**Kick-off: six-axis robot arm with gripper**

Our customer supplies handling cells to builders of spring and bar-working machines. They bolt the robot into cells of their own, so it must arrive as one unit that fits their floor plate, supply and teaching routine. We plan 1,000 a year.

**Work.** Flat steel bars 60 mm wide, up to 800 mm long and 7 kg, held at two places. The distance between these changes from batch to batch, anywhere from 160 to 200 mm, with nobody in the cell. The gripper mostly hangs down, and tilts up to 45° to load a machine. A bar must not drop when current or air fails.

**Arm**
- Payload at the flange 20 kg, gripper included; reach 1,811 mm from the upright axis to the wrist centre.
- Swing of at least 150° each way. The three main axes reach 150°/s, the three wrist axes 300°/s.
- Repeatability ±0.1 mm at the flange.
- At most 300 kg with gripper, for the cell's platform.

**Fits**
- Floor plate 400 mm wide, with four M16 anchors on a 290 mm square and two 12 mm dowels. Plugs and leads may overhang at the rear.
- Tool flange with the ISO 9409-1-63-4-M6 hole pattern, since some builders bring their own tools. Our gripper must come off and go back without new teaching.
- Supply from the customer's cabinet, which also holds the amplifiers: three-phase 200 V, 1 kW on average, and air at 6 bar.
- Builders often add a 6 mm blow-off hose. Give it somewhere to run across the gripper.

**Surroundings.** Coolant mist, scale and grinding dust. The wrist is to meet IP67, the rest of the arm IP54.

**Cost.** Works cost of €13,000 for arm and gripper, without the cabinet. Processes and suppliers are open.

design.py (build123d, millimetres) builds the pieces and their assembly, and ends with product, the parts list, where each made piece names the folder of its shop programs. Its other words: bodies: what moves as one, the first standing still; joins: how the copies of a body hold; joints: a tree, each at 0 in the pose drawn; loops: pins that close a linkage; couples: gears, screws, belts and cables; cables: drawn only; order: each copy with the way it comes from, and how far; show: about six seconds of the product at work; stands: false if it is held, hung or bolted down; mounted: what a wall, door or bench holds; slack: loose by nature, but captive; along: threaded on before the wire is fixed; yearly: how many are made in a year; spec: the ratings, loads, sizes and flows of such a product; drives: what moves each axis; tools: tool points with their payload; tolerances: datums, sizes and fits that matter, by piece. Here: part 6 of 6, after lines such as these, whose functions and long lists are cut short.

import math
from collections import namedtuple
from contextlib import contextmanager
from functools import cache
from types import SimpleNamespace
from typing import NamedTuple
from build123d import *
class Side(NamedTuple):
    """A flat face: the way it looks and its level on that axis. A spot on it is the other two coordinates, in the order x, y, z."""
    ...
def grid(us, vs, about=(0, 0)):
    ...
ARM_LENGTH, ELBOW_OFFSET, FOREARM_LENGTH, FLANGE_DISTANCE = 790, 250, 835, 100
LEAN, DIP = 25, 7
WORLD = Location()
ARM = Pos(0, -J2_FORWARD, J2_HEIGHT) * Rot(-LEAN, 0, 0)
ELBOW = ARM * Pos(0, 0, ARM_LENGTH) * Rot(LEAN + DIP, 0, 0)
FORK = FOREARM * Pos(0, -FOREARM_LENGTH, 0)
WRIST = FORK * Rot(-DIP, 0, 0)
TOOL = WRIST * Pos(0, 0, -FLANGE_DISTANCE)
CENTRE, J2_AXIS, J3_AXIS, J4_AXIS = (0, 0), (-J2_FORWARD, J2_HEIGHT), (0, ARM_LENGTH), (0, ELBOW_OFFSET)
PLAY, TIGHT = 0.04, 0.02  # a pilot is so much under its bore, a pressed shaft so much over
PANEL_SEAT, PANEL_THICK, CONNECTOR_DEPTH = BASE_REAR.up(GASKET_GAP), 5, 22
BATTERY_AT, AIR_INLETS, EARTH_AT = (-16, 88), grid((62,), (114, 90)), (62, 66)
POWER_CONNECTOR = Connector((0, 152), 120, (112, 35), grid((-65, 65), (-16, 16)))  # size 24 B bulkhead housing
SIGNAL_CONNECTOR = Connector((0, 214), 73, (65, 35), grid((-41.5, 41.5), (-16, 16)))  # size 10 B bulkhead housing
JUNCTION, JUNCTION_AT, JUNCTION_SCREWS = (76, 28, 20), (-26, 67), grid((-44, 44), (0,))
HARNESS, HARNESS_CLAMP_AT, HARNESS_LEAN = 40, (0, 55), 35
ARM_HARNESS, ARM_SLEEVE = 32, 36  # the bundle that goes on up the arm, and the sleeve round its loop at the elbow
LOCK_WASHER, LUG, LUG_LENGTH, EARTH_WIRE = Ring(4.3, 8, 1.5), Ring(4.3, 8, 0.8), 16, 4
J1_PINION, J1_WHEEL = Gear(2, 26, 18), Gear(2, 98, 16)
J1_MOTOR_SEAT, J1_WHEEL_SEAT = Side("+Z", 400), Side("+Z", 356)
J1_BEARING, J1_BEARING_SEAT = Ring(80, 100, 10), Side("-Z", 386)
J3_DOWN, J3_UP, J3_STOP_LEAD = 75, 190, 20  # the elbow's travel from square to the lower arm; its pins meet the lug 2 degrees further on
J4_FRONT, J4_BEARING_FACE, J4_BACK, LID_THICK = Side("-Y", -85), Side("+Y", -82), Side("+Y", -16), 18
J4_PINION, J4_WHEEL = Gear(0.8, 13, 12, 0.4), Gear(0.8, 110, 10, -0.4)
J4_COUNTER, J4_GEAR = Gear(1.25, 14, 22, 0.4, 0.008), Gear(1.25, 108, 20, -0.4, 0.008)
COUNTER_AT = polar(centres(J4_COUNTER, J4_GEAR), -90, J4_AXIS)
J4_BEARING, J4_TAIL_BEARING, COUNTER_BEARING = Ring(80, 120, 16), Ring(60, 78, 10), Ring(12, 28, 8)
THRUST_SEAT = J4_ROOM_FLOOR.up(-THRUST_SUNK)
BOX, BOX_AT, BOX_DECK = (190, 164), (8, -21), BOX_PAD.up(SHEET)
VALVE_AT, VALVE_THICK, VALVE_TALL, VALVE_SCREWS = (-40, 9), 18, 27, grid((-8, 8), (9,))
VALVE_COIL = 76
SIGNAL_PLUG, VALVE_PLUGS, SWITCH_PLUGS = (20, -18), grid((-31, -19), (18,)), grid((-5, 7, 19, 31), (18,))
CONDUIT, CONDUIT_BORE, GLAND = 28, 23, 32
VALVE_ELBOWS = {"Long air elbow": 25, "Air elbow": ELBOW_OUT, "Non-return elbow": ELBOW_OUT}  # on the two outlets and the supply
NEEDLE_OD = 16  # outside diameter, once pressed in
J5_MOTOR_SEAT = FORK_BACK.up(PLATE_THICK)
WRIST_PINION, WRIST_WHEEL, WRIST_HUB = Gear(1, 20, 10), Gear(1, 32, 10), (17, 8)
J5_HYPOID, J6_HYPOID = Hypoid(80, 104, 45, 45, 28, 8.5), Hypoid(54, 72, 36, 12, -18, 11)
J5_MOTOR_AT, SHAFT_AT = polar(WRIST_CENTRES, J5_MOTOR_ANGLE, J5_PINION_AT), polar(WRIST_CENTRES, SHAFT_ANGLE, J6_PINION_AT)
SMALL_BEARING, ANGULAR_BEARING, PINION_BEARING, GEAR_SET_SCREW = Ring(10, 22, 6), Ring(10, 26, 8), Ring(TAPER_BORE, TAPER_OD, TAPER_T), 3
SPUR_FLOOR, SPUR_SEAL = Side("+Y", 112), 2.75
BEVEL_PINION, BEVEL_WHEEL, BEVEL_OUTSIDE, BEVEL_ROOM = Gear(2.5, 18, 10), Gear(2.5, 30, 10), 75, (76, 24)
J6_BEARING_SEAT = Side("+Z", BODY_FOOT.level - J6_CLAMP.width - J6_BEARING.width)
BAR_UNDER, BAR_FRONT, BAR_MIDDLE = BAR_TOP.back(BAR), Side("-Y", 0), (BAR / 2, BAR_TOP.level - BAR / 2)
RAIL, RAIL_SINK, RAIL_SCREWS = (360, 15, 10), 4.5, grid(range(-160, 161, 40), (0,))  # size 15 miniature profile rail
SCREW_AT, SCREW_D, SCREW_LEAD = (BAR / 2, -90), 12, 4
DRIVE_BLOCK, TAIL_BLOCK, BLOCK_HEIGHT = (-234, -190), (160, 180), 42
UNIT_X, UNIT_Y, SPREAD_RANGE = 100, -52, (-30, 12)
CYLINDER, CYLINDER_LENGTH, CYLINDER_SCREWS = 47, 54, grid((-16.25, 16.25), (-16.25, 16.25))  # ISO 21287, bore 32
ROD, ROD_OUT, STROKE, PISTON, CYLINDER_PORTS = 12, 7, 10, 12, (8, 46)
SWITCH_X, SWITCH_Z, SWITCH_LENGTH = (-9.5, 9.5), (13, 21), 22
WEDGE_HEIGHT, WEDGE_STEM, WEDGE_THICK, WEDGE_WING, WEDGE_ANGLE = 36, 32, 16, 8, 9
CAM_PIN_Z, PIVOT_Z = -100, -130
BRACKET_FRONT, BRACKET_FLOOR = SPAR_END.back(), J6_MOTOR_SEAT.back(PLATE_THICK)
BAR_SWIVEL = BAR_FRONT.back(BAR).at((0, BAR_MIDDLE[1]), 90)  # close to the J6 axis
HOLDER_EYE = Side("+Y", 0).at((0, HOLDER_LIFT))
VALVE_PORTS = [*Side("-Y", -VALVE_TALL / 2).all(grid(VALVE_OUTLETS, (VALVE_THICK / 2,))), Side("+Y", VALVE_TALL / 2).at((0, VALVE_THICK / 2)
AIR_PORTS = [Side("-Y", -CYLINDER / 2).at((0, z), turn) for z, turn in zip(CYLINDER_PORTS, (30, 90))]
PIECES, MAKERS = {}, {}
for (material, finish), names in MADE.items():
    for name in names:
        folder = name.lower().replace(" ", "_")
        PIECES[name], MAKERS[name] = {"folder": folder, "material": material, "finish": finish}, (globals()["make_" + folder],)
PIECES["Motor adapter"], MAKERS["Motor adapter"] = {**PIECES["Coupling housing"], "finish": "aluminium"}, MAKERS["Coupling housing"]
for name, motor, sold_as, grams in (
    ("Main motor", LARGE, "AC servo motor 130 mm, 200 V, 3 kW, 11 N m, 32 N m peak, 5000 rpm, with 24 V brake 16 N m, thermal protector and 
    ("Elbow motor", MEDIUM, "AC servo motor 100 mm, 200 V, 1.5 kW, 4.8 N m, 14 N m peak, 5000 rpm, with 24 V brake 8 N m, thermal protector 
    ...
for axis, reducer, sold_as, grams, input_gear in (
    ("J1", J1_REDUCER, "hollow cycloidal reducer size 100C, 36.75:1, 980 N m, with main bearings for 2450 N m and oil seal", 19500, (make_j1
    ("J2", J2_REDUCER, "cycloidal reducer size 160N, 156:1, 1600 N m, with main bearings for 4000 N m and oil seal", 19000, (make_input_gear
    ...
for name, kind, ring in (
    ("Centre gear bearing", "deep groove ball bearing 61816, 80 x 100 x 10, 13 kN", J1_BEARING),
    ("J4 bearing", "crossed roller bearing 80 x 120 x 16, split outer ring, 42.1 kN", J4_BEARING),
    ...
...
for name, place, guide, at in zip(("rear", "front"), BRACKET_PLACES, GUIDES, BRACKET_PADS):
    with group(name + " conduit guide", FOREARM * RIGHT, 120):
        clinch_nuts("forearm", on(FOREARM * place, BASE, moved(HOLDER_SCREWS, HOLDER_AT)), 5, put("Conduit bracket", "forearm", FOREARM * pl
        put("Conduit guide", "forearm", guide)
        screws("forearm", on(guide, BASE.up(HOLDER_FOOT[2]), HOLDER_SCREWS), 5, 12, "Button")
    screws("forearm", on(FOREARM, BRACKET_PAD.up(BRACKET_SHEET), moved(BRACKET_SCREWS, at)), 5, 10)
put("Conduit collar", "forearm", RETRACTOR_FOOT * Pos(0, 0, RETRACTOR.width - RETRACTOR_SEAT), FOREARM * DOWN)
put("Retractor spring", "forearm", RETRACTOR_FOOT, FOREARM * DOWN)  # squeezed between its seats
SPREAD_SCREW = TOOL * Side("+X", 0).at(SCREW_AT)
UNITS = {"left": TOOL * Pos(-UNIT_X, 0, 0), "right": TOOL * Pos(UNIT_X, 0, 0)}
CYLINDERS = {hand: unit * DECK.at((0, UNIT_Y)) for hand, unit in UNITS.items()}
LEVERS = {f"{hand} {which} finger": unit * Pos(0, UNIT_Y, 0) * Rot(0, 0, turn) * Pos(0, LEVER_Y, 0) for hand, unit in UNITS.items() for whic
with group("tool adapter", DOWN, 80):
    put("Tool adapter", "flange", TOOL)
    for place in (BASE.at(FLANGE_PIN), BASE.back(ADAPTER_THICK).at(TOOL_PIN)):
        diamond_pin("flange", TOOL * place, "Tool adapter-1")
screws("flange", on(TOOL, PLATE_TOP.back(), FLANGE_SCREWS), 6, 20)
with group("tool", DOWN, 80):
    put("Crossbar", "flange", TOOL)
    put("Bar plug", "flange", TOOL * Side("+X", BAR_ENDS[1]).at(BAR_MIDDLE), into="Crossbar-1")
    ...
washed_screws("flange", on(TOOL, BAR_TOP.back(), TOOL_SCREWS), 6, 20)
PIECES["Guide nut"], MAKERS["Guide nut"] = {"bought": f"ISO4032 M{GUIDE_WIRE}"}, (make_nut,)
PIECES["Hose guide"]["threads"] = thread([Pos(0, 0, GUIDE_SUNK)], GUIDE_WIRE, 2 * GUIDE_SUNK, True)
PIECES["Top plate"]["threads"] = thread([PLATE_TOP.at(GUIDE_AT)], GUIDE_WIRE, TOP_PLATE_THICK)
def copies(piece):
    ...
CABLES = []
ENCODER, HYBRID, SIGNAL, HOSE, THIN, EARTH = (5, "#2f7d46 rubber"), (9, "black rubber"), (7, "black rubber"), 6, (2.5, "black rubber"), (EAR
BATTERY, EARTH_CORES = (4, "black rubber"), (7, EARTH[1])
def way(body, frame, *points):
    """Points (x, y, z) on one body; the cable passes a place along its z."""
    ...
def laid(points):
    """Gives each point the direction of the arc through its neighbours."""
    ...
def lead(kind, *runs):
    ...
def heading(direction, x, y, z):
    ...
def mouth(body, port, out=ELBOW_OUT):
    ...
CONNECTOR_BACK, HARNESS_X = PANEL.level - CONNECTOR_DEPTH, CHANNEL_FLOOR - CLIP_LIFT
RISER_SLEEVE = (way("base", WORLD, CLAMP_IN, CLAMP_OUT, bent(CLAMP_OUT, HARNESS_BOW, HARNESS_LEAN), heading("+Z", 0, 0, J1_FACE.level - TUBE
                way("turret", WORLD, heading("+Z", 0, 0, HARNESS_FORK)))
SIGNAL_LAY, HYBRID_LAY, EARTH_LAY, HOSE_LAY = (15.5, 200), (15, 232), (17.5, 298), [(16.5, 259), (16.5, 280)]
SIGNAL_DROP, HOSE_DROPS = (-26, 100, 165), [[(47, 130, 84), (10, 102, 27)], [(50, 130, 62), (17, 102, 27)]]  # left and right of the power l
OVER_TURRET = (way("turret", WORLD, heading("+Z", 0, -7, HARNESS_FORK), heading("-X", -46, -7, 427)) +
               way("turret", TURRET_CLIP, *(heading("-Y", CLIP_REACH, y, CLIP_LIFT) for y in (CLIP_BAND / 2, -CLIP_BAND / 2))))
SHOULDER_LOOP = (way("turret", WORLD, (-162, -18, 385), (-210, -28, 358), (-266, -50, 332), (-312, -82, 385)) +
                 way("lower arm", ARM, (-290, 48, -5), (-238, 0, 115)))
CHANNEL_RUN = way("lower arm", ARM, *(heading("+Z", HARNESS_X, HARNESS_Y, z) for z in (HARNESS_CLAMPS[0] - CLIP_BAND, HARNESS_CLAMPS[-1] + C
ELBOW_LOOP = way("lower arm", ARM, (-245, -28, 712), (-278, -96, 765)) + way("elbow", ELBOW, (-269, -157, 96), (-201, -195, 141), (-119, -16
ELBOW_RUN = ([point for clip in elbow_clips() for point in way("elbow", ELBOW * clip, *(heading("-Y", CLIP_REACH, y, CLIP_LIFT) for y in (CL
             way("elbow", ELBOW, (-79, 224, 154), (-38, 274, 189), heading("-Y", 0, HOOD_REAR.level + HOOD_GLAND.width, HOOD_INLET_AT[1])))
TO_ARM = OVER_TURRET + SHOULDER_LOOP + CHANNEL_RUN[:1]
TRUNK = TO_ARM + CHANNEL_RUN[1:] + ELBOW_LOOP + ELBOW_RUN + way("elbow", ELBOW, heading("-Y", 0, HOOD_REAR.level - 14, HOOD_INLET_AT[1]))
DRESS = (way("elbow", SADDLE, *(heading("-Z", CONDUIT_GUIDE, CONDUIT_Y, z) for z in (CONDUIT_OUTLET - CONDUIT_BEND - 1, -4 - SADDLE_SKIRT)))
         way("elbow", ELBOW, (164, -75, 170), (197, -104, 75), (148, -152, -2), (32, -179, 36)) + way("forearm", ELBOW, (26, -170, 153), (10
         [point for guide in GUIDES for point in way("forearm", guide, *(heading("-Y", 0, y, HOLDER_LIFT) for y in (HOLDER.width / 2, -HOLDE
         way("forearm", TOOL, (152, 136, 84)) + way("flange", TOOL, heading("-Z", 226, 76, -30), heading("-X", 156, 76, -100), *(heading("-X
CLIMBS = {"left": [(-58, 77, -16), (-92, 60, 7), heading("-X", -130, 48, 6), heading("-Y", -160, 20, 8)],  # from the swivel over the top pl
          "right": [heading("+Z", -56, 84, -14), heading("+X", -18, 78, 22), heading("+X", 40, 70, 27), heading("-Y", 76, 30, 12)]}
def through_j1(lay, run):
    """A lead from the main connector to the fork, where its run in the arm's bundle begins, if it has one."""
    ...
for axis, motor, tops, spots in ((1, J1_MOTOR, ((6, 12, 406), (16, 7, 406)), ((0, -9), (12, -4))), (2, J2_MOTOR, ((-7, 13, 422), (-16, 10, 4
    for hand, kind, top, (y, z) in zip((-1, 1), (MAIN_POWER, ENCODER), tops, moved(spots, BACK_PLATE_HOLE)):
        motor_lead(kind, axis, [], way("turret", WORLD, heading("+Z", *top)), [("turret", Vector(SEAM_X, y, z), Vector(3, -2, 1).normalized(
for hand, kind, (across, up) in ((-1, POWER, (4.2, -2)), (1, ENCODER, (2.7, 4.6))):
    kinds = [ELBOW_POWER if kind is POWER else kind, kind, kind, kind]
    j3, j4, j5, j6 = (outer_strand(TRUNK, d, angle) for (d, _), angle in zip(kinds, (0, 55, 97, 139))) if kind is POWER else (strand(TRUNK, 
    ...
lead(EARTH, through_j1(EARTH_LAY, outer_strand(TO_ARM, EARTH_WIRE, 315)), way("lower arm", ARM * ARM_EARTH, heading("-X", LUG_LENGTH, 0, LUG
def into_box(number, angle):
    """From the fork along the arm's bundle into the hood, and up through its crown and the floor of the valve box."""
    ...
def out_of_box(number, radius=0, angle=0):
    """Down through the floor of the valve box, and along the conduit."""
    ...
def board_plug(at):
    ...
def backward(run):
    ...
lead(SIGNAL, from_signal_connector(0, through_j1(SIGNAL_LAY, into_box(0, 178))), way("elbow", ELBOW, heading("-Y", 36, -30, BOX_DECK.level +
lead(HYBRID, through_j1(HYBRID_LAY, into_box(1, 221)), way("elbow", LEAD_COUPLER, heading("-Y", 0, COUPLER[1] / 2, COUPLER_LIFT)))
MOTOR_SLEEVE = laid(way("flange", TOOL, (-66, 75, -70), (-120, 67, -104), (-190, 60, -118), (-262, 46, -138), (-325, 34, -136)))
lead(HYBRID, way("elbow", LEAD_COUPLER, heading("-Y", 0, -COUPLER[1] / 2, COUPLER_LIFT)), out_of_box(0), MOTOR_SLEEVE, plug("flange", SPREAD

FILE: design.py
for k, (hand, valve) in enumerate(zip(UNITS, VALVES)):
    unit, cylinder = hand + " unit", CYLINDERS[hand]
    climb, arch = CLIMBS[hand], (-40, -52, 30) if hand == "left" else (-3, -74, 21)
    bows = [way("elbow", ELBOW, bow) * (k == 0) for bow in ((40, -56, 372), (47, -50, 366), heading("-X", 32, 35, 359))]  # of the lower valve's hoses
    lead((HOSE, "#2f6fc0 rubber"), way("base", WORLD, heading("-Y", AIR_INLETS[k][0], PANEL.level - 16, AIR_INLETS[k][1]), *HOSE_DROPS[k]),
         through_j1(HOSE_LAY[k], into_box(3 - k, 261 + 29 * k))[2:], bows[2], mouth("elbow", valve * VALVE_PORTS[2]))
    lead(THIN, way("elbow", valve, heading("+X", VALVE_COIL, -8, VALVE_THICK / 2), heading("-Y", VALVE_COIL + 10, -20, 14), (50, -52, 22)), board_plug(VALVE_PLUGS[k]))
    for n, (colour, out) in enumerate(zip(("black rubber", "#e8a0a0 rubber"), VALVE_ELBOWS.values())):
        angle, x = 180 * k + 90 * n, SWITCH_X[n]
        lead((HOSE, colour), backward(mouth("elbow", valve * VALVE_PORTS[n], out)), bows[n], out_of_box(1 + 2 * k + n, 7.6, angle), way("flange", TOOL * Pos(8 - 8 * n, 0, 0), *climb),
             way(unit, UNITS[hand], *([arch] if n else [(8, -40, 12), (30, -82, -18)])), mouth(unit, cylinder * AIR_PORTS[n]))
        lead(THIN, backward(board_plug(SWITCH_PLUGS[2 * k + n])), way("elbow", ELBOW, (48, -58, BOX_DECK.level + 28 + 6 * k + 3 * n)), out_of_box(5 + 2 * k + n, 8, angle + 45),
             way("flange", TOOL * Pos(14 + 4 * n, 0, 0), *climb), way(unit, UNITS[hand], (x - 4, -46, 8)),
             way(unit, cylinder, *(heading("-Z", x, 2 - CYLINDER / 2, z) for z in (CYLINDER_LENGTH, SWITCH_Z[n] + SWITCH_LENGTH))))
TERMINALS = PANEL_SEAT.back(JUNCTION[2]).all(grid((-30, -15, 0, 15, 30), (0,), JUNCTION_AT))
lead(BATTERY, way("base", WORLD, PANEL.back(8).at(BATTERY_AT), (-24, 152, 84), (-48, 148, 71), flipped(TERMINALS[0])))
for kind, start, x, (pin, z) in ((BATTERY, [TERMINALS[1]], -52, (-48, POWER_CONNECTOR.at[1])), (BATTERY, [TERMINALS[2], (16, 134, 76)], 34, (22, SIGNAL_CONNECTOR.at[1])), (EARTH_CORES, [TERMINALS[3]], 42, (38, POWER_CONNECTOR.at[1])),
                                 (EARTH, [EARTH_LUG * heading("+X", LUG_LENGTH, 0, LUG.width + EARTH_WIRE / 2), heading("-Y", 28, 168, EARTH_AT[1] + 2)], 54, (50, POWER_CONNECTOR.at[1]))):
    lead(kind, way("base", WORLD, *start, heading("+Z", x, 136, 118), heading("+Y", pin, CONNECTOR_BACK, z)))
LOOP_SLEEVE = laid(TO_ARM)[-1 - len(SHOULDER_LOOP):-1]
ELBOW_SLEEVE = laid(CHANNEL_RUN[1:] + ELBOW_LOOP + ELBOW_RUN[:1])[:-1]
lead((45, "#6b6254 rubber"), LOOP_SLEEVE)  # sleeves round the bundles
lead((HARNESS, "black plastic"), RISER_SLEEVE)  # expandable polyamide braid, held by the base's clamp; the leads are greased in it
lead((ARM_HARNESS, "black rubber"), OVER_TURRET, LOOP_SLEEVE[:1])
lead((ARM_HARNESS, "black rubber"), LOOP_SLEEVE[-1:], CHANNEL_RUN)
lead((14, "black rubber"), MOTOR_SLEEVE)
lead((ARM_SLEEVE, "black rubber"), ELBOW_SLEEVE)  # it ends before the gap between casing and lower arm
lead((ARM_HARNESS, "black rubber"), ELBOW_SLEEVE[-1:], ELBOW_RUN, TRUNK[-1:])  # the bundle is potted round where the hood's gland seals on it
lead((CONDUIT, "black rubber"), DRESS)


# ================================================================ tolerances
def bore_limits(side, at, diameter, size):
    return {"features": [{"at": list(side.up(-2).at(at).position), "d": diameter, "size": size}]}


TOLERANCES = {
    "Turret": bore_limits(J1_BEARING_SEAT.up(J1_BEARING.width), CENTRE, J1_BEARING.outside, "H7"),
    "Elbow casing": bore_limits(THRUST_SEAT, COUNTER_AT, NEEDLE_OD - TIGHT, [-0.014, 0.004]),  # 16 R7
    "Gear lid": bore_limits(J4_BACK.back(), COUNTER_AT, COUNTER_BEARING.outside, "H7"),
    "Motor bracket": bore_limits(BRACKET_FLOOR, SHAFT_AT, SMALL_BEARING.outside, "H7"),
}


# ================================================================ motion
def hinge(name, fixed, moves, place, travel=None):
    return {"name": name, "type": "hinge", "on": fixed, "moves": moves, "at": list(place.position), "axis": axis_of(place), **({"range": travel} if travel else {})}


def slide(name, fixed, moves, place, travel):
    return {**hinge(name, fixed, moves, place, list(travel)), "type": "slide"}


def spur(follows, drive, pinion, wheel, *between):
    return {"follows": follows, "drive": drive, "ratio": -wheel.teeth / pinion.teeth, "between": list(between)}


def geared(follows, drive, ratio, *between):
    return {"follows": follows, "drive": drive, "ratio": ratio, "between": list(between), "unit": True}


def reach_to(out, down):
    forearm, wrist = math.hypot(ELBOW_OFFSET, FOREARM_LENGTH), FORK.position - ARM.position
    forward, high = out - wrist.Y, wrist.Z - down
    far = math.hypot(forward, high)
    lean = math.atan2(forward, high) - math.acos((ARM_LENGTH**2 + far**2 - forearm**2) / (2 * ARM_LENGTH * far))
    bend = math.pi / 2 + math.atan2(ELBOW_OFFSET, FOREARM_LENGTH) - math.acos((ARM_LENGTH**2 + forearm**2 - far**2) / (2 * ARM_LENGTH * forearm))
    j2, j3 = round(math.degrees(lean) + LEAN, 1), round(math.degrees(bend) - LEAN - DIP, 1)
    return {"J2": j2, "J3": j3, "J5": -j2 - j3}


def grips(stroke):
    return {"left grip": stroke, "right grip": stroke}


if __name__ == "__main__":
    assembly = Compound(children=[
        *copies("Base"),  # Base
        *copies("Transport eye"),  # Transport eye
        *copies("Diamond pin 6x16"),  # Diamond pin 6x16
        *copies("J1 stop block"),  # J1 stop block
        *copies("Cap screw M12x45 with thread lock"),  # Cap screw M12x45 with thread lock
        *copies("Turret"),  # Turret
        *copies("Lifting eye"),  # Lifting eye
        *copies("J1 lip seal"),  # J1 lip seal
        *copies("Centre gear bearing outer ring"),  # Centre gear bearing outer ring
        *copies("Centre gear bearing inner ring"),  # Centre gear bearing inner ring
        *copies("J1 reducer input gear"),  # J1 reducer input gear
        *copies("J1 reducer case"),  # J1 reducer case
        *copies("J1 reducer carrier"),  # J1 reducer carrier
        *copies("J1 O-ring"),  # J1 O-ring
        *copies("J1 centre gear"),  # J1 centre gear
        *copies("Countersunk screw M5x25 with thread lock"),  # Countersunk screw M5x25 with thread lock
        *copies("Cap screw M10x30 with thread lock"),  # Cap screw M10x30 with thread lock
        *copies("Cable tube"),  # Cable tube
        *copies("Tube bush"),  # Tube bush
        *copies("Tube O-ring"),  # Tube O-ring
        *copies("Cap screw M5x12 with thread lock"),  # Cap screw M5x12 with thread lock
        *copies("J1 stop pin"),  # J1 stop pin
        *copies("J1 stop buffer"),  # J1 stop buffer
        *copies("Cap screw M8x25 with thread lock"),  # Cap screw M8x25 with thread lock
        *copies("Cap screw M12x40 with thread lock"),  # Cap screw M12x40 with thread lock
        *copies("Back plate"),  # Back plate
        *copies("Back plate grommet"),  # Back plate grommet
        *copies("O-ring 106x2"),  # O-ring 106x2
        *copies("Main motor stator"),  # Main motor stator
        *copies("Main motor encoder"),  # Main motor encoder
        *copies("Main motor rotor"),  # Main motor rotor
        *copies("Key 8x7x25"),  # Key 8x7x25
        *copies("J1 pinion"),  # J1 pinion
        *copies("End washer M8"),  # End washer M8
        *copies("Cap screw M8x20 with thread lock"),  # Cap screw M8x20 with thread lock
        *copies("J2 reducer case"),  # J2 reducer case
        *copies("J2 reducer carrier"),  # J2 reducer carrier
        *copies("J2 O-ring"),  # J2 O-ring
        *copies("J2 reducer input gear"),  # J2 reducer input gear
        *copies("Cap screw M8x60 with thread lock"),  # Cap screw M8x60 with thread lock
        *copies("Lower arm"),  # Lower arm
        *copies("Grease plug"),  # Grease plug
        *copies("O-ring 56x2"),  # O-ring 56x2
        *copies("J2 stop pin"),  # J2 stop pin
        *copies("J2 stop buffer"),  # J2 stop buffer
        *copies("Hard washer M12"),  # Hard washer M12
        *copies("Elbow casing"),  # Elbow casing
        *copies("Stop pin"),  # Stop pin
        *copies("Stop buffer"),  # Stop buffer
        *copies("J4 spindle"),  # J4 spindle
        *copies("J4 bearing outer ring"),  # J4 bearing outer ring
        *copies("J4 bearing inner ring"),  # J4 bearing inner ring
        *copies("O-ring 124x1.5"),  # O-ring 124x1.5
        *copies("J4 retainer"),  # J4 retainer
        *copies("J4 lip seal"),  # J4 lip seal
        *copies("Needle bearing cup"),  # Needle bearing cup
        *copies("Needle bearing needles"),  # Needle bearing needles
        *copies("Thrust washer"),  # Thrust washer
        *copies("Countershaft bearing outer ring"),  # Countershaft bearing outer ring
        *copies("Countershaft bearing inner ring"),  # Countershaft bearing inner ring
        *copies("J4 gear"),  # J4 gear
        *copies("Cap screw M5x30 with thread lock"),  # Cap screw M5x30 with thread lock
        *copies("J4 countershaft"),  # J4 countershaft
        *copies("Key 5x5x16"),  # Key 5x5x16
        *copies("J4 counter wheel"),  # J4 counter wheel
        *copies("Dowel pin 6x16"),  # Dowel pin 6x16
        *copies("Gear lid"),  # Gear lid
        *copies("J4 tail lip seal"),  # J4 tail lip seal
        *copies("J4 tail bearing outer ring"),  # J4 tail bearing outer ring
        *copies("J4 tail bearing inner ring"),  # J4 tail bearing inner ring
        *copies("Cap screw M5x25 with thread lock"),  # Cap screw M5x25 with thread lock
        *copies("O-ring 46x2"),  # O-ring 46x2
        *copies("Roll motor stator"),  # Roll motor stator
        *copies("Roll motor encoder"),  # Roll motor encoder
        *copies("Roll motor rotor"),  # Roll motor rotor
        *copies("J4 pinion"),  # J4 pinion
        *copies("Set screw M5x6 with thread lock"),  # Set screw M5x6 with thread lock
        *copies("J4 pinion bearing outer ring"),  # J4 pinion bearing outer ring
        *copies("J4 pinion bearing inner ring"),  # J4 pinion bearing inner ring
        *copies("Cap screw M4x16 with thread lock"),  # Cap screw M4x16 with thread lock
        *copies("J3 reducer case"),  # J3 reducer case
        *copies("J3 reducer carrier"),  # J3 reducer carrier
        *copies("J3 O-ring"),  # J3 O-ring
        *copies("Cap screw M6x30 with thread lock"),  # Cap screw M6x30 with thread lock
        *copies("O-ring 76x2"),  # O-ring 76x2
        *copies("Elbow motor stator"),  # Elbow motor stator
        *copies("Elbow motor encoder"),  # Elbow motor encoder
        *copies("Elbow motor rotor"),  # Elbow motor rotor
        *copies("Key 6x6x20"),  # Key 6x6x20
        *copies("J3 reducer input gear"),  # J3 reducer input gear
        *copies("Cap screw M6x50 with thread lock"),  # Cap screw M6x50 with thread lock
        *copies("Cap screw M6x20 with thread lock"),  # Cap screw M6x20 with thread lock
        *copies("Hard washer M10"),  # Hard washer M10
        *copies("Cap screw M10x40 with thread lock"),  # Cap screw M10x40 with thread lock
        *copies("Forearm"),  # Forearm
        *copies("Lead grommet"),  # Lead grommet
        *copies("Hard washer M8"),  # Hard washer M8
        *copies("Cap screw M8x30 with thread lock"),  # Cap screw M8x30 with thread lock
        *copies("Wrist fork"),  # Wrist fork
        *copies("Wrist body"),  # Wrist body
        *copies("O-ring 68x1.5"),  # O-ring 68x1.5
        *copies("J6 housing"),  # J6 housing
        *copies("J6 lip seal"),  # J6 lip seal
        *copies("Tool flange"),  # Tool flange
        *copies("J6 bearing outer ring"),  # J6 bearing outer ring
        *copies("J6 bearing inner ring"),  # J6 bearing inner ring
        *copies("J6 ring nut"),  # J6 ring nut
        *copies("O-ring 80x1.5"),  # O-ring 80x1.5
        *copies("J6 clamp ring"),  # J6 clamp ring
        *copies("J6 bevel wheel"),  # J6 bevel wheel
        *copies("J6 tail bearing outer ring"),  # J6 tail bearing outer ring
        *copies("J6 tail bearing inner ring"),  # J6 tail bearing inner ring
        *copies("J6 tail lip seal"),  # J6 tail lip seal
        *copies("Small grease plug"),  # Small grease plug
        *copies("J5 lip seal"),  # J5 lip seal
        *copies("J5 hub"),  # J5 hub
        *copies("Bevel bearing outer ring"),  # Bevel bearing outer ring
        *copies("Bevel bearing inner ring"),  # Bevel bearing inner ring
        *copies("Bevel shim"),  # Bevel shim
        *copies("J6 bevel pinion"),  # J6 bevel pinion
        *copies("Bevel spacer"),  # Bevel spacer
        *copies("J5 bearing outer ring"),  # J5 bearing outer ring
        *copies("J5 bearing inner ring"),  # J5 bearing inner ring
        *copies("J5 retainer"),  # J5 retainer
        *copies("Countersunk screw M3x10 with thread lock"),  # Countersunk screw M3x10 with thread lock
        *copies("J5 hub shim"),  # J5 hub shim
        *copies("J5 ring shim"),  # J5 ring shim
        *copies("J5 hypoid ring"),  # J5 hypoid ring
        *copies("Pull dowel"),  # Pull dowel
        *copies("Countersunk screw M5x30 with thread lock"),  # Countersunk screw M5x30 with thread lock
        *copies("J6 hypoid ring"),  # J6 hypoid ring
        *copies("End washer M6"),  # End washer M6
        *copies("Button screw M6x12 with thread lock"),  # Button screw M6x12 with thread lock
        *copies("J5 stub"),  # J5 stub
        *copies("Stub bearing outer ring"),  # Stub bearing outer ring
        *copies("Stub bearing inner ring"),  # Stub bearing inner ring
        *copies("Bearing cheek cap"),  # Bearing cheek cap
        *copies("Button screw M4x12 with thread lock"),  # Button screw M4x12 with thread lock
        *copies("Pinion cartridge"),  # Pinion cartridge
        *copies("Pinion bearing outer ring"),  # Pinion bearing outer ring
        *copies("Pinion bearing inner ring"),  # Pinion bearing inner ring
        *copies("Pinion shim"),  # Pinion shim
        *copies("J5 hypoid pinion"),  # J5 hypoid pinion
        *copies("Lock nut M15 with thread lock"),  # Lock nut M15 with thread lock
        *copies("Key 3x3x14"),  # Key 3x3x14
        *copies("Wrist wheel"),  # Wrist wheel
        *copies("Set screw M3x3 with thread lock"),  # Set screw M3x3 with thread lock
        *copies("Cap screw M5x16 with thread lock"),  # Cap screw M5x16 with thread lock
        *copies("J6 hypoid pinion"),  # J6 hypoid pinion
        *copies("Gear cheek cover"),  # Gear cheek cover
        *copies("Cheek O-ring"),  # Cheek O-ring
        *copies("Dowel pin 6x28"),  # Dowel pin 6x28
        *copies("Diamond pin 6x28"),  # Diamond pin 6x28
        *copies("Spur room O-ring"),  # Spur room O-ring
        *copies("Motor plate"),  # Motor plate
        *copies("Shaft bearing outer ring"),  # Shaft bearing outer ring
        *copies("Shaft bearing inner ring"),  # Shaft bearing inner ring
        *copies("Motor spar"),  # Motor spar
        *copies("Wrist motor stator"),  # Wrist motor stator
        *copies("Wrist motor encoder"),  # Wrist motor encoder
        *copies("Wrist motor rotor"),  # Wrist motor rotor
        *copies("Wrist pinion"),  # Wrist pinion
        *copies("Motor bracket"),  # Motor bracket
        *copies("J6 drive shaft"),  # J6 drive shaft
        *copies("Drive shaft lip seal"),  # Drive shaft lip seal
        *copies("Cap screw M6x60 with thread lock"),  # Cap screw M6x60 with thread lock
        *copies("Lead stay"),  # Lead stay
        *copies("Button screw M5x12 with thread lock"),  # Button screw M5x12 with thread lock
        *copies("Lead clip"),  # Lead clip
        *copies("Button screw M5x8 with thread lock"),  # Button screw M5x8 with thread lock
        *copies("Cap screw M6x45 with thread lock"),  # Cap screw M6x45 with thread lock
        *copies("Harness clip"),  # Harness clip
        *copies("Button screw M5x10 with thread lock"),  # Button screw M5x10 with thread lock
        *copies("Panel gasket"),  # Panel gasket
        *copies("Connector panel"),  # Connector panel
        *copies("Main connector"),  # Main connector
        *copies("Button screw M4x8 with thread lock"),  # Button screw M4x8 with thread lock
        *copies("Signal connector"),  # Signal connector
        *copies("Battery box"),  # Battery box
        *copies("Button screw M4x8"),  # Button screw M4x8
        *copies("Junction block"),  # Junction block
        *copies("Earth lug"),  # Earth lug
        *copies("Riser bracket"),  # Riser bracket
        *copies("Harness bracket"),  # Harness bracket
        *copies("Clinch nut M5"),  # Clinch nut M5
        *copies("Lock washer"),  # Lock washer
        *copies("Base cable clamp"),  # Base cable clamp
        *copies("Air inlet"),  # Air inlet
        *copies("Air inlet nut"),  # Air inlet nut
        *copies("Button screw M5x16 with thread lock"),  # Button screw M5x16 with thread lock
        *copies("Shoulder cover"),  # Shoulder cover
        *copies("Button screw M5x12"),  # Button screw M5x12
        *copies("Elbow cover"),  # Elbow cover
        *copies("Channel cover"),  # Channel cover
        *copies("Shoulder cap"),  # Shoulder cap
        *copies("Elbow cap"),  # Elbow cap
        *copies("Hatch gasket"),  # Hatch gasket
        *copies("Forearm cover"),  # Forearm cover
        *copies("Pillar"),  # Pillar
        *copies("Elbow hood"),  # Elbow hood
        *copies("Hood gasket"),  # Hood gasket
        *copies("J3 lead grommet"),  # J3 lead grommet
        *copies("Crown grommet"),  # Crown grommet
        *copies("Hood gland"),  # Hood gland
        *copies("Gland nut M50"),  # Gland nut M50
        *copies("Box saddle"),  # Box saddle
        *copies("Clinch nut M3"),  # Clinch nut M3
        *copies("Clinch nut M4"),  # Clinch nut M4
        *copies("Conduit elbow"),  # Conduit elbow
        *copies("Gland nut M32"),  # Gland nut M32
        *copies("Tool lead socket"),  # Tool lead socket
        *copies("Tool lead plug"),  # Tool lead plug
        *copies("Cap screw M3x6 with thread lock"),  # Cap screw M3x6 with thread lock
        *copies("Grommet"),  # Grommet
        *copies("Box inlet grommet"),  # Box inlet grommet
        *copies("Box outlet grommet"),  # Box outlet grommet
        *copies("Box vent"),  # Box vent
        *copies("Solenoid valve"),  # Solenoid valve
        *copies("Silencer"),  # Silencer
        *copies("Non-return elbow"),  # Non-return elbow
        *copies("Air elbow"),  # Air elbow
        *copies("Long air elbow"),  # Long air elbow
        *copies("Cap screw M3x40 with thread lock"),  # Cap screw M3x40 with thread lock
        *copies("Standoff"),  # Standoff
        *copies("Valve board"),  # Valve board
        *copies("Box gasket"),  # Box gasket
        *copies("Lid standoff"),  # Lid standoff
        *copies("Box lid"),  # Box lid
        *copies("Sealing washer"),  # Sealing washer
        *copies("Button screw M4x10"),  # Button screw M4x10
        *copies("Conduit bracket"),  # Conduit bracket
        *copies("Conduit guide"),  # Conduit guide
        *copies("Cap screw M5x10 with thread lock"),  # Cap screw M5x10 with thread lock
        *copies("Conduit collar"),  # Conduit collar
        *copies("Retractor spring"),  # Retractor spring
        *copies("Tool adapter"),  # Tool adapter
        *copies("Crossbar"),  # Crossbar
        *copies("Bar plug"),  # Bar plug
        *copies("Profile rail"),  # Profile rail
        *copies("Rail carriage"),  # Rail carriage
        *copies("Cap screw M3x10 with thread lock"),  # Cap screw M3x10 with thread lock
        *copies("Left slide plate"),  # Left slide plate
        *copies("Cylinder deck"),  # Cylinder deck
        *copies("Unit post"),  # Unit post
        *copies("Cap screw M5x20 with thread lock"),  # Cap screw M5x20 with thread lock
        *copies("Piston switch"),  # Piston switch
        *copies("Air cylinder barrel"),  # Air cylinder barrel
        *copies("Air cylinder piston"),  # Air cylinder piston
        *copies("Cap screw M5x60 with thread lock"),  # Cap screw M5x60 with thread lock
        *copies("Right slide plate"),  # Right slide plate
        *copies("Ball screw"),  # Ball screw
        *copies("Nut housing"),  # Nut housing
        *copies("Ball nut"),  # Ball nut
        *copies("Cap screw M4x20 with thread lock"),  # Cap screw M4x20 with thread lock
        *copies("Drive block"),  # Drive block
        *copies("Angular bearing outer ring"),  # Angular bearing outer ring
        *copies("Angular bearing inner ring"),  # Angular bearing inner ring
        *copies("Tail block"),  # Tail block
        *copies("Lock nut M10 with thread lock"),  # Lock nut M10 with thread lock
        *copies("Cap screw M5x40 with thread lock"),  # Cap screw M5x40 with thread lock
        *copies("Shaft coupling"),  # Shaft coupling
        *copies("Coupling housing"),  # Coupling housing
        *copies("Motor adapter"),  # Motor adapter
        *copies("Spread motor stator"),  # Spread motor stator
        *copies("Spread motor encoder"),  # Spread motor encoder
        *copies("Spread motor rotor"),  # Spread motor rotor
        *copies("Cap screw M4x70 with thread lock"),  # Cap screw M4x70 with thread lock
        *copies("Set screw M4x6 with thread lock"),  # Set screw M4x6 with thread lock
        *copies("Left pivot plate"),  # Left pivot plate
        *copies("Wedge pin"),  # Wedge pin
        *copies("Wedge"),  # Wedge
        *copies("Wedge bush"),  # Wedge bush
        *copies("Cap screw M8x45 with thread lock"),  # Cap screw M8x45 with thread lock
        *copies("Cam roller"),  # Cam roller
        *copies("Pivot bush"),  # Pivot bush
        *copies("Finger lever"),  # Finger lever
        *copies("Finger"),  # Finger
        *copies("Finger pad"),  # Finger pad
        *copies("Dowel pin 6x40"),  # Dowel pin 6x40
        *copies("Right pivot plate"),  # Right pivot plate
        *copies("Top plate"),  # Top plate
        *copies("Cap screw M6x16 with thread lock"),  # Cap screw M6x16 with thread lock
        *copies("End plate"),  # End plate

        *copies("Swivel holder"),  # Swivel holder
        *copies("Swivel ball"),  # Swivel ball
        *copies("Tool eye"),  # Tool eye
        *copies("Hose guide"),  # Hose guide
        *copies("Guide nut"),  # Guide nut
        *copies("Hard washer M6"),  # Hard washer M6
    ])

product = {
    "name": "Six-axis industrial robot arm with twin gripper",
    "yearly": 1000,
    "pieces": PIECES,
    "bodies": BODIES,
    "joins": JOINS,
    "joints": [
        # The ranges are those of the bare arm. With the tool fitted the controller keeps J5 within 90 degrees of straight (-173 to 7 here), and J6 within 270:
        # the tool then clears forearm, fork and conduit guides by 15 or more, at every J6 and every spread.
        hinge("J1", "base", "turret", flipped(J1_PLACE), [-170, 170]),
        hinge("J2", "turret", "lower arm", flipped(J2_PLACE), [LEAN - 100, LEAN + 160]),
        hinge("J3", "lower arm", "elbow", flipped(J3_PLACE), [-J3_UP - LEAN - DIP, J3_DOWN - LEAN - DIP]),
        hinge("J4", "elbow", "forearm", SPINDLE, [-200, 200]),
        hinge("J5", "forearm", "wrist", FORK * RIGHT, [DIP - 270, DIP + 90]),
        hinge("J6", "wrist", "flange", WRIST * J6_BEARING_SEAT.at(), [-450, 450]),
        hinge("J1 centre gear", "turret", "J1 centre gear", J1_WHEEL_SEAT.at()),
        hinge("J1 rotor", "turret", "J1 rotor", flipped(J1_ROTOR)),
        hinge("J2 rotor", "turret", "J2 rotor", flipped(J2_MOTOR)),
        hinge("J3 rotor", "elbow", "J3 rotor", flipped(J3_MOTOR)),
        hinge("J4 countershaft", "elbow", "J4 countershaft", COUNTERSHAFT),
        hinge("J4 rotor", "elbow", "J4 rotor", flipped(J4_ROTOR)),
        *[hinge(axis + " pinion", "forearm", axis + " pinion", place * Pos(0, 0, SPUR_FLOOR.level)) for axis, place in HYPOID_PINIONS.items()],
        hinge("J5 rotor", "forearm", "J5 rotor", flipped(J5_ROTOR)),
        hinge("J6 bevel", "wrist", "J6 bevel", HUB),
        hinge("J6 shaft", "forearm", "J6 shaft", DRIVE_SHAFT * Pos(0, 0, J5_MOTOR_SEAT.level)),
        hinge("J6 rotor", "forearm", "J6 rotor", flipped(J6_ROTOR)),
        slide("spread", "flange", "right unit", UNITS["right"] * Side("+X", 0).at((-RAIL[2] / 2, BAR_MIDDLE[1])), SPREAD_RANGE),
        slide("left spread", "flange", "left unit", UNITS["left"] * Side("-X", 0).at((-RAIL[2] / 2, BAR_MIDDLE[1])), SPREAD_RANGE),
        {**hinge("swivel", "flange", "swivel", TOOL * BAR_SWIVEL * HOLDER_EYE), "slack": True},
        hinge("spread screw", "flange", "spread screw", SPREAD_SCREW * Pos(0, 0, DRIVE_BLOCK[1])),
        *[slide(hand + " grip", hand + " unit", hand + " piston", place, (0, STROKE)) for hand, place in CYLINDERS.items()],
        *[hinge(body, body.split()[0] + " unit", body, place * Side("+X", 0).at((0, PIVOT_Z)), [0, 3.2]) for body, place in LEVERS.items()],
    ],
    "loops": [{"between": [body.split()[0] + " piston", body], "type": "slot", "at": list((place * Pos(0, 0, CAM_PIN_Z)).position), "axis": [1, 0, 0],
               "along": axis_of(place * Rot(-WEDGE_ANGLE, 0, 0))} for body, place in LEVERS.items()],
    "couples": [
        geared("J1 centre gear", "J1", -36.75, "J1 reducer input gear-1", "J1 reducer carrier-1"),
        spur("J1 rotor", "J1 centre gear", J1_PINION, J1_WHEEL, "J1 pinion-1", "J1 centre gear-1"),
        geared("J2 rotor", "J2", 156, "J2 reducer input gear-1", "J2 reducer carrier-1"),
        geared("J3 rotor", "J3", -141, "J3 reducer input gear-1", "J3 reducer carrier-1"),
        spur("J4 countershaft", "J4", J4_COUNTER, J4_GEAR, "J4 countershaft-1", "J4 gear-1"),
        spur("J4 rotor", "J4 countershaft", J4_PINION, J4_WHEEL, "J4 pinion-1", "J4 counter wheel-1"),
        geared("J5 pinion", "J5", J5_HYPOID.ratio, "J5 hypoid pinion-1", "J5 hypoid ring-1"),
        spur("J5 rotor", "J5 pinion", WRIST_PINION, WRIST_WHEEL, "Wrist pinion-1", "Wrist wheel-1"),
        geared("J6 bevel", "J6", BEVEL_WHEEL.teeth / BEVEL_PINION.teeth, "J6 bevel pinion-1", "J6 bevel wheel-1"),
        # J5 carries the bevel round with it, so the J6 pinion also makes 12 turns for each of J5; only J6's share is listed
        geared("J6 pinion", "J6 bevel", J6_HYPOID.ratio, "J6 hypoid pinion-1", "J6 hypoid ring-1"),
        spur("J6 shaft", "J6 pinion", WRIST_PINION, WRIST_WHEEL, "Wrist pinion-2", "Wrist wheel-2"),
        spur("J6 rotor", "J6 shaft", WRIST_PINION, WRIST_WHEEL, "Wrist pinion-3", "Wrist wheel-3"),
        geared("spread screw", "spread", -360 / SCREW_LEAD, "Ball screw-1", "Ball nut-2"),
        geared("left spread", "spread screw", -SCREW_LEAD / 360, "Ball nut-1", "Ball screw-1"),
    ],
    "drives": [
        {"joint": "J1", "by": ["Main motor stator-1", "Main motor rotor-1"], "rated": 980, "peak": 2450, "speed": 195, "brake": True},
        # J2 reaches its peak in an emergency stop, in which the J1 main bearings bear twice their running moment; its ramps keep within that running moment.
        {"joint": "J2", "by": ["Main motor stator-2", "Main motor rotor-2"], "rated": 1370, "peak": 3400, "speed": 175, "brake": True},
        {"joint": "J3", "by": ["Elbow motor stator-1", "Elbow motor rotor-1"], "rated": 495, "peak": 1237, "speed": 180, "brake": True},
        {"joint": "J4", "by": ["Roll motor stator-1", "Roll motor rotor-1"], "rated": 78, "peak": 200, "speed": 360, "brake": True},
        # The amplifiers limit J5 and J6 to these peaks, which the gears and their bearings bear.
        {"joint": "J5", "by": ["Wrist motor stator-1", "Wrist motor rotor-1"], "rated": 60, "peak": 100, "speed": 360, "brake": True},
        {"joint": "J6", "by": ["Wrist motor stator-2", "Wrist motor rotor-2"], "rated": 42, "peak": 60, "speed": 550, "brake": True, "with": "J5"},
        {"joint": "spread", "by": ["Spread motor stator-1", "Spread motor rotor-1"], "rated": 200, "peak": 600, "speed": 200, "brake": True},
        *[{"joint": hand + " grip", "by": [f"Air cylinder barrel-{k}", f"Air cylinder piston-{k}"], "rated": 400, "peak": 480, "speed": 100} for k, hand in enumerate(UNITS, 1)],
    ],
    "tools": [{"on": "Tool flange-1", "at": list(TOOL.position), "payload_kg": 20}],  # at the flange: the 12 kg tool leaves 8 kg for the work
    # Supply, all from the controller's cabinet; its two-channel stop circuit cuts the amplifiers and drops the brakes.
    # Main connector, 41 of 46 contacts and earth: 21 phases on its power contacts; 14 brake cores, the spread encoder's 4 and 2 from the battery on 4 A.
    # Signal connector, 34 of 42 contacts: 6 x 4 encoder cores, 8 of the valve board and 2 from the battery; the screens go to its shell.
    # The junction block commons the leads' earth cores, and the battery's two poles for all seven encoders.
    #   200 V three-phase, one amplifier an axis: J1, J2 18 A (52 A peak), J3 9 A (27 A), J4 to J6 2.6 A (8 A), spread 1 A (3 A); each in its motor's power lead,
    #     J1, J2: 4 x 4 mm2, 14 across, on 70 A contacts; J3: 4 x 1.5 mm2, 11 across, on 40 A; J4 to J6: 4 x 0.5 mm2, 8 across, and spread: 4 x 0.34 mm2, on 10 A.
    #     Each lead's earth core earths the link that carries its motor; the base and the lower arm have earth wires of their own.
    #   24 V brakes, 3.5 A in all, one output an axis: two cores of the same power lead.
    #   5 V encoders, 0.3 A each, whose serial data also report the thermal protector, and 6 V from the battery box: each motor's encoder lead
    #     (the spread motor has one hybrid lead, with a plug in the valve box).
    #   24 V signals, 0.5 A: the signal lead to the valve board, which fuses it, switches both valves (0.13 A each) and returns the four piston switches.
    #   Air, 6 bar: an inlet, a non-return elbow and a valve for each cylinder, and two hoses to it; without current or supply the fingers stay closed.
    # All leads that cross J1 are torsion-rated robot cable with PUR jackets, for 270 degrees each way on 0.5 m; the hoses are PUR too.
    "cables": CABLES,
    "order": STEPS[0],  # the harness is drawn in before clips and covers go on, and each gearbox is filled before its plugs
    "show": [
        {"move": {**reach_to(380, 330), **grips(STROKE), "spread": SPREAD_RANGE[1]}, "seconds": 1},
        {"move": reach_to(380, 560), "seconds": 0.6},
        {"move": grips(0), "seconds": 0.3},
        {"move": reach_to(300, 150), "seconds": 0.7},
        {"move": {"J1": 60, "J3": -30, "J4": 70, "J5": -40, "J6": -70}, "seconds": 1.2},
        {"move": {**reach_to(800, 520), "J1": 110, "J4": 0, "J6": 90}, "seconds": 1.2},
        {"move": grips(STROKE), "seconds": 0.3},
        {"move": {**reach_to(0, 0), **grips(0), "J1": 0, "J6": 0, "spread": 0}, "seconds": 1.6},
    ],
    "tolerances": TOLERANCES,
    "stands": False,
    "mounted": ["Base-1"],
    "spec": {"grams": 262000, "volts": 200, "watts": 1000},  # 250 kg of robot, and an estimated 12 kg of tool
}
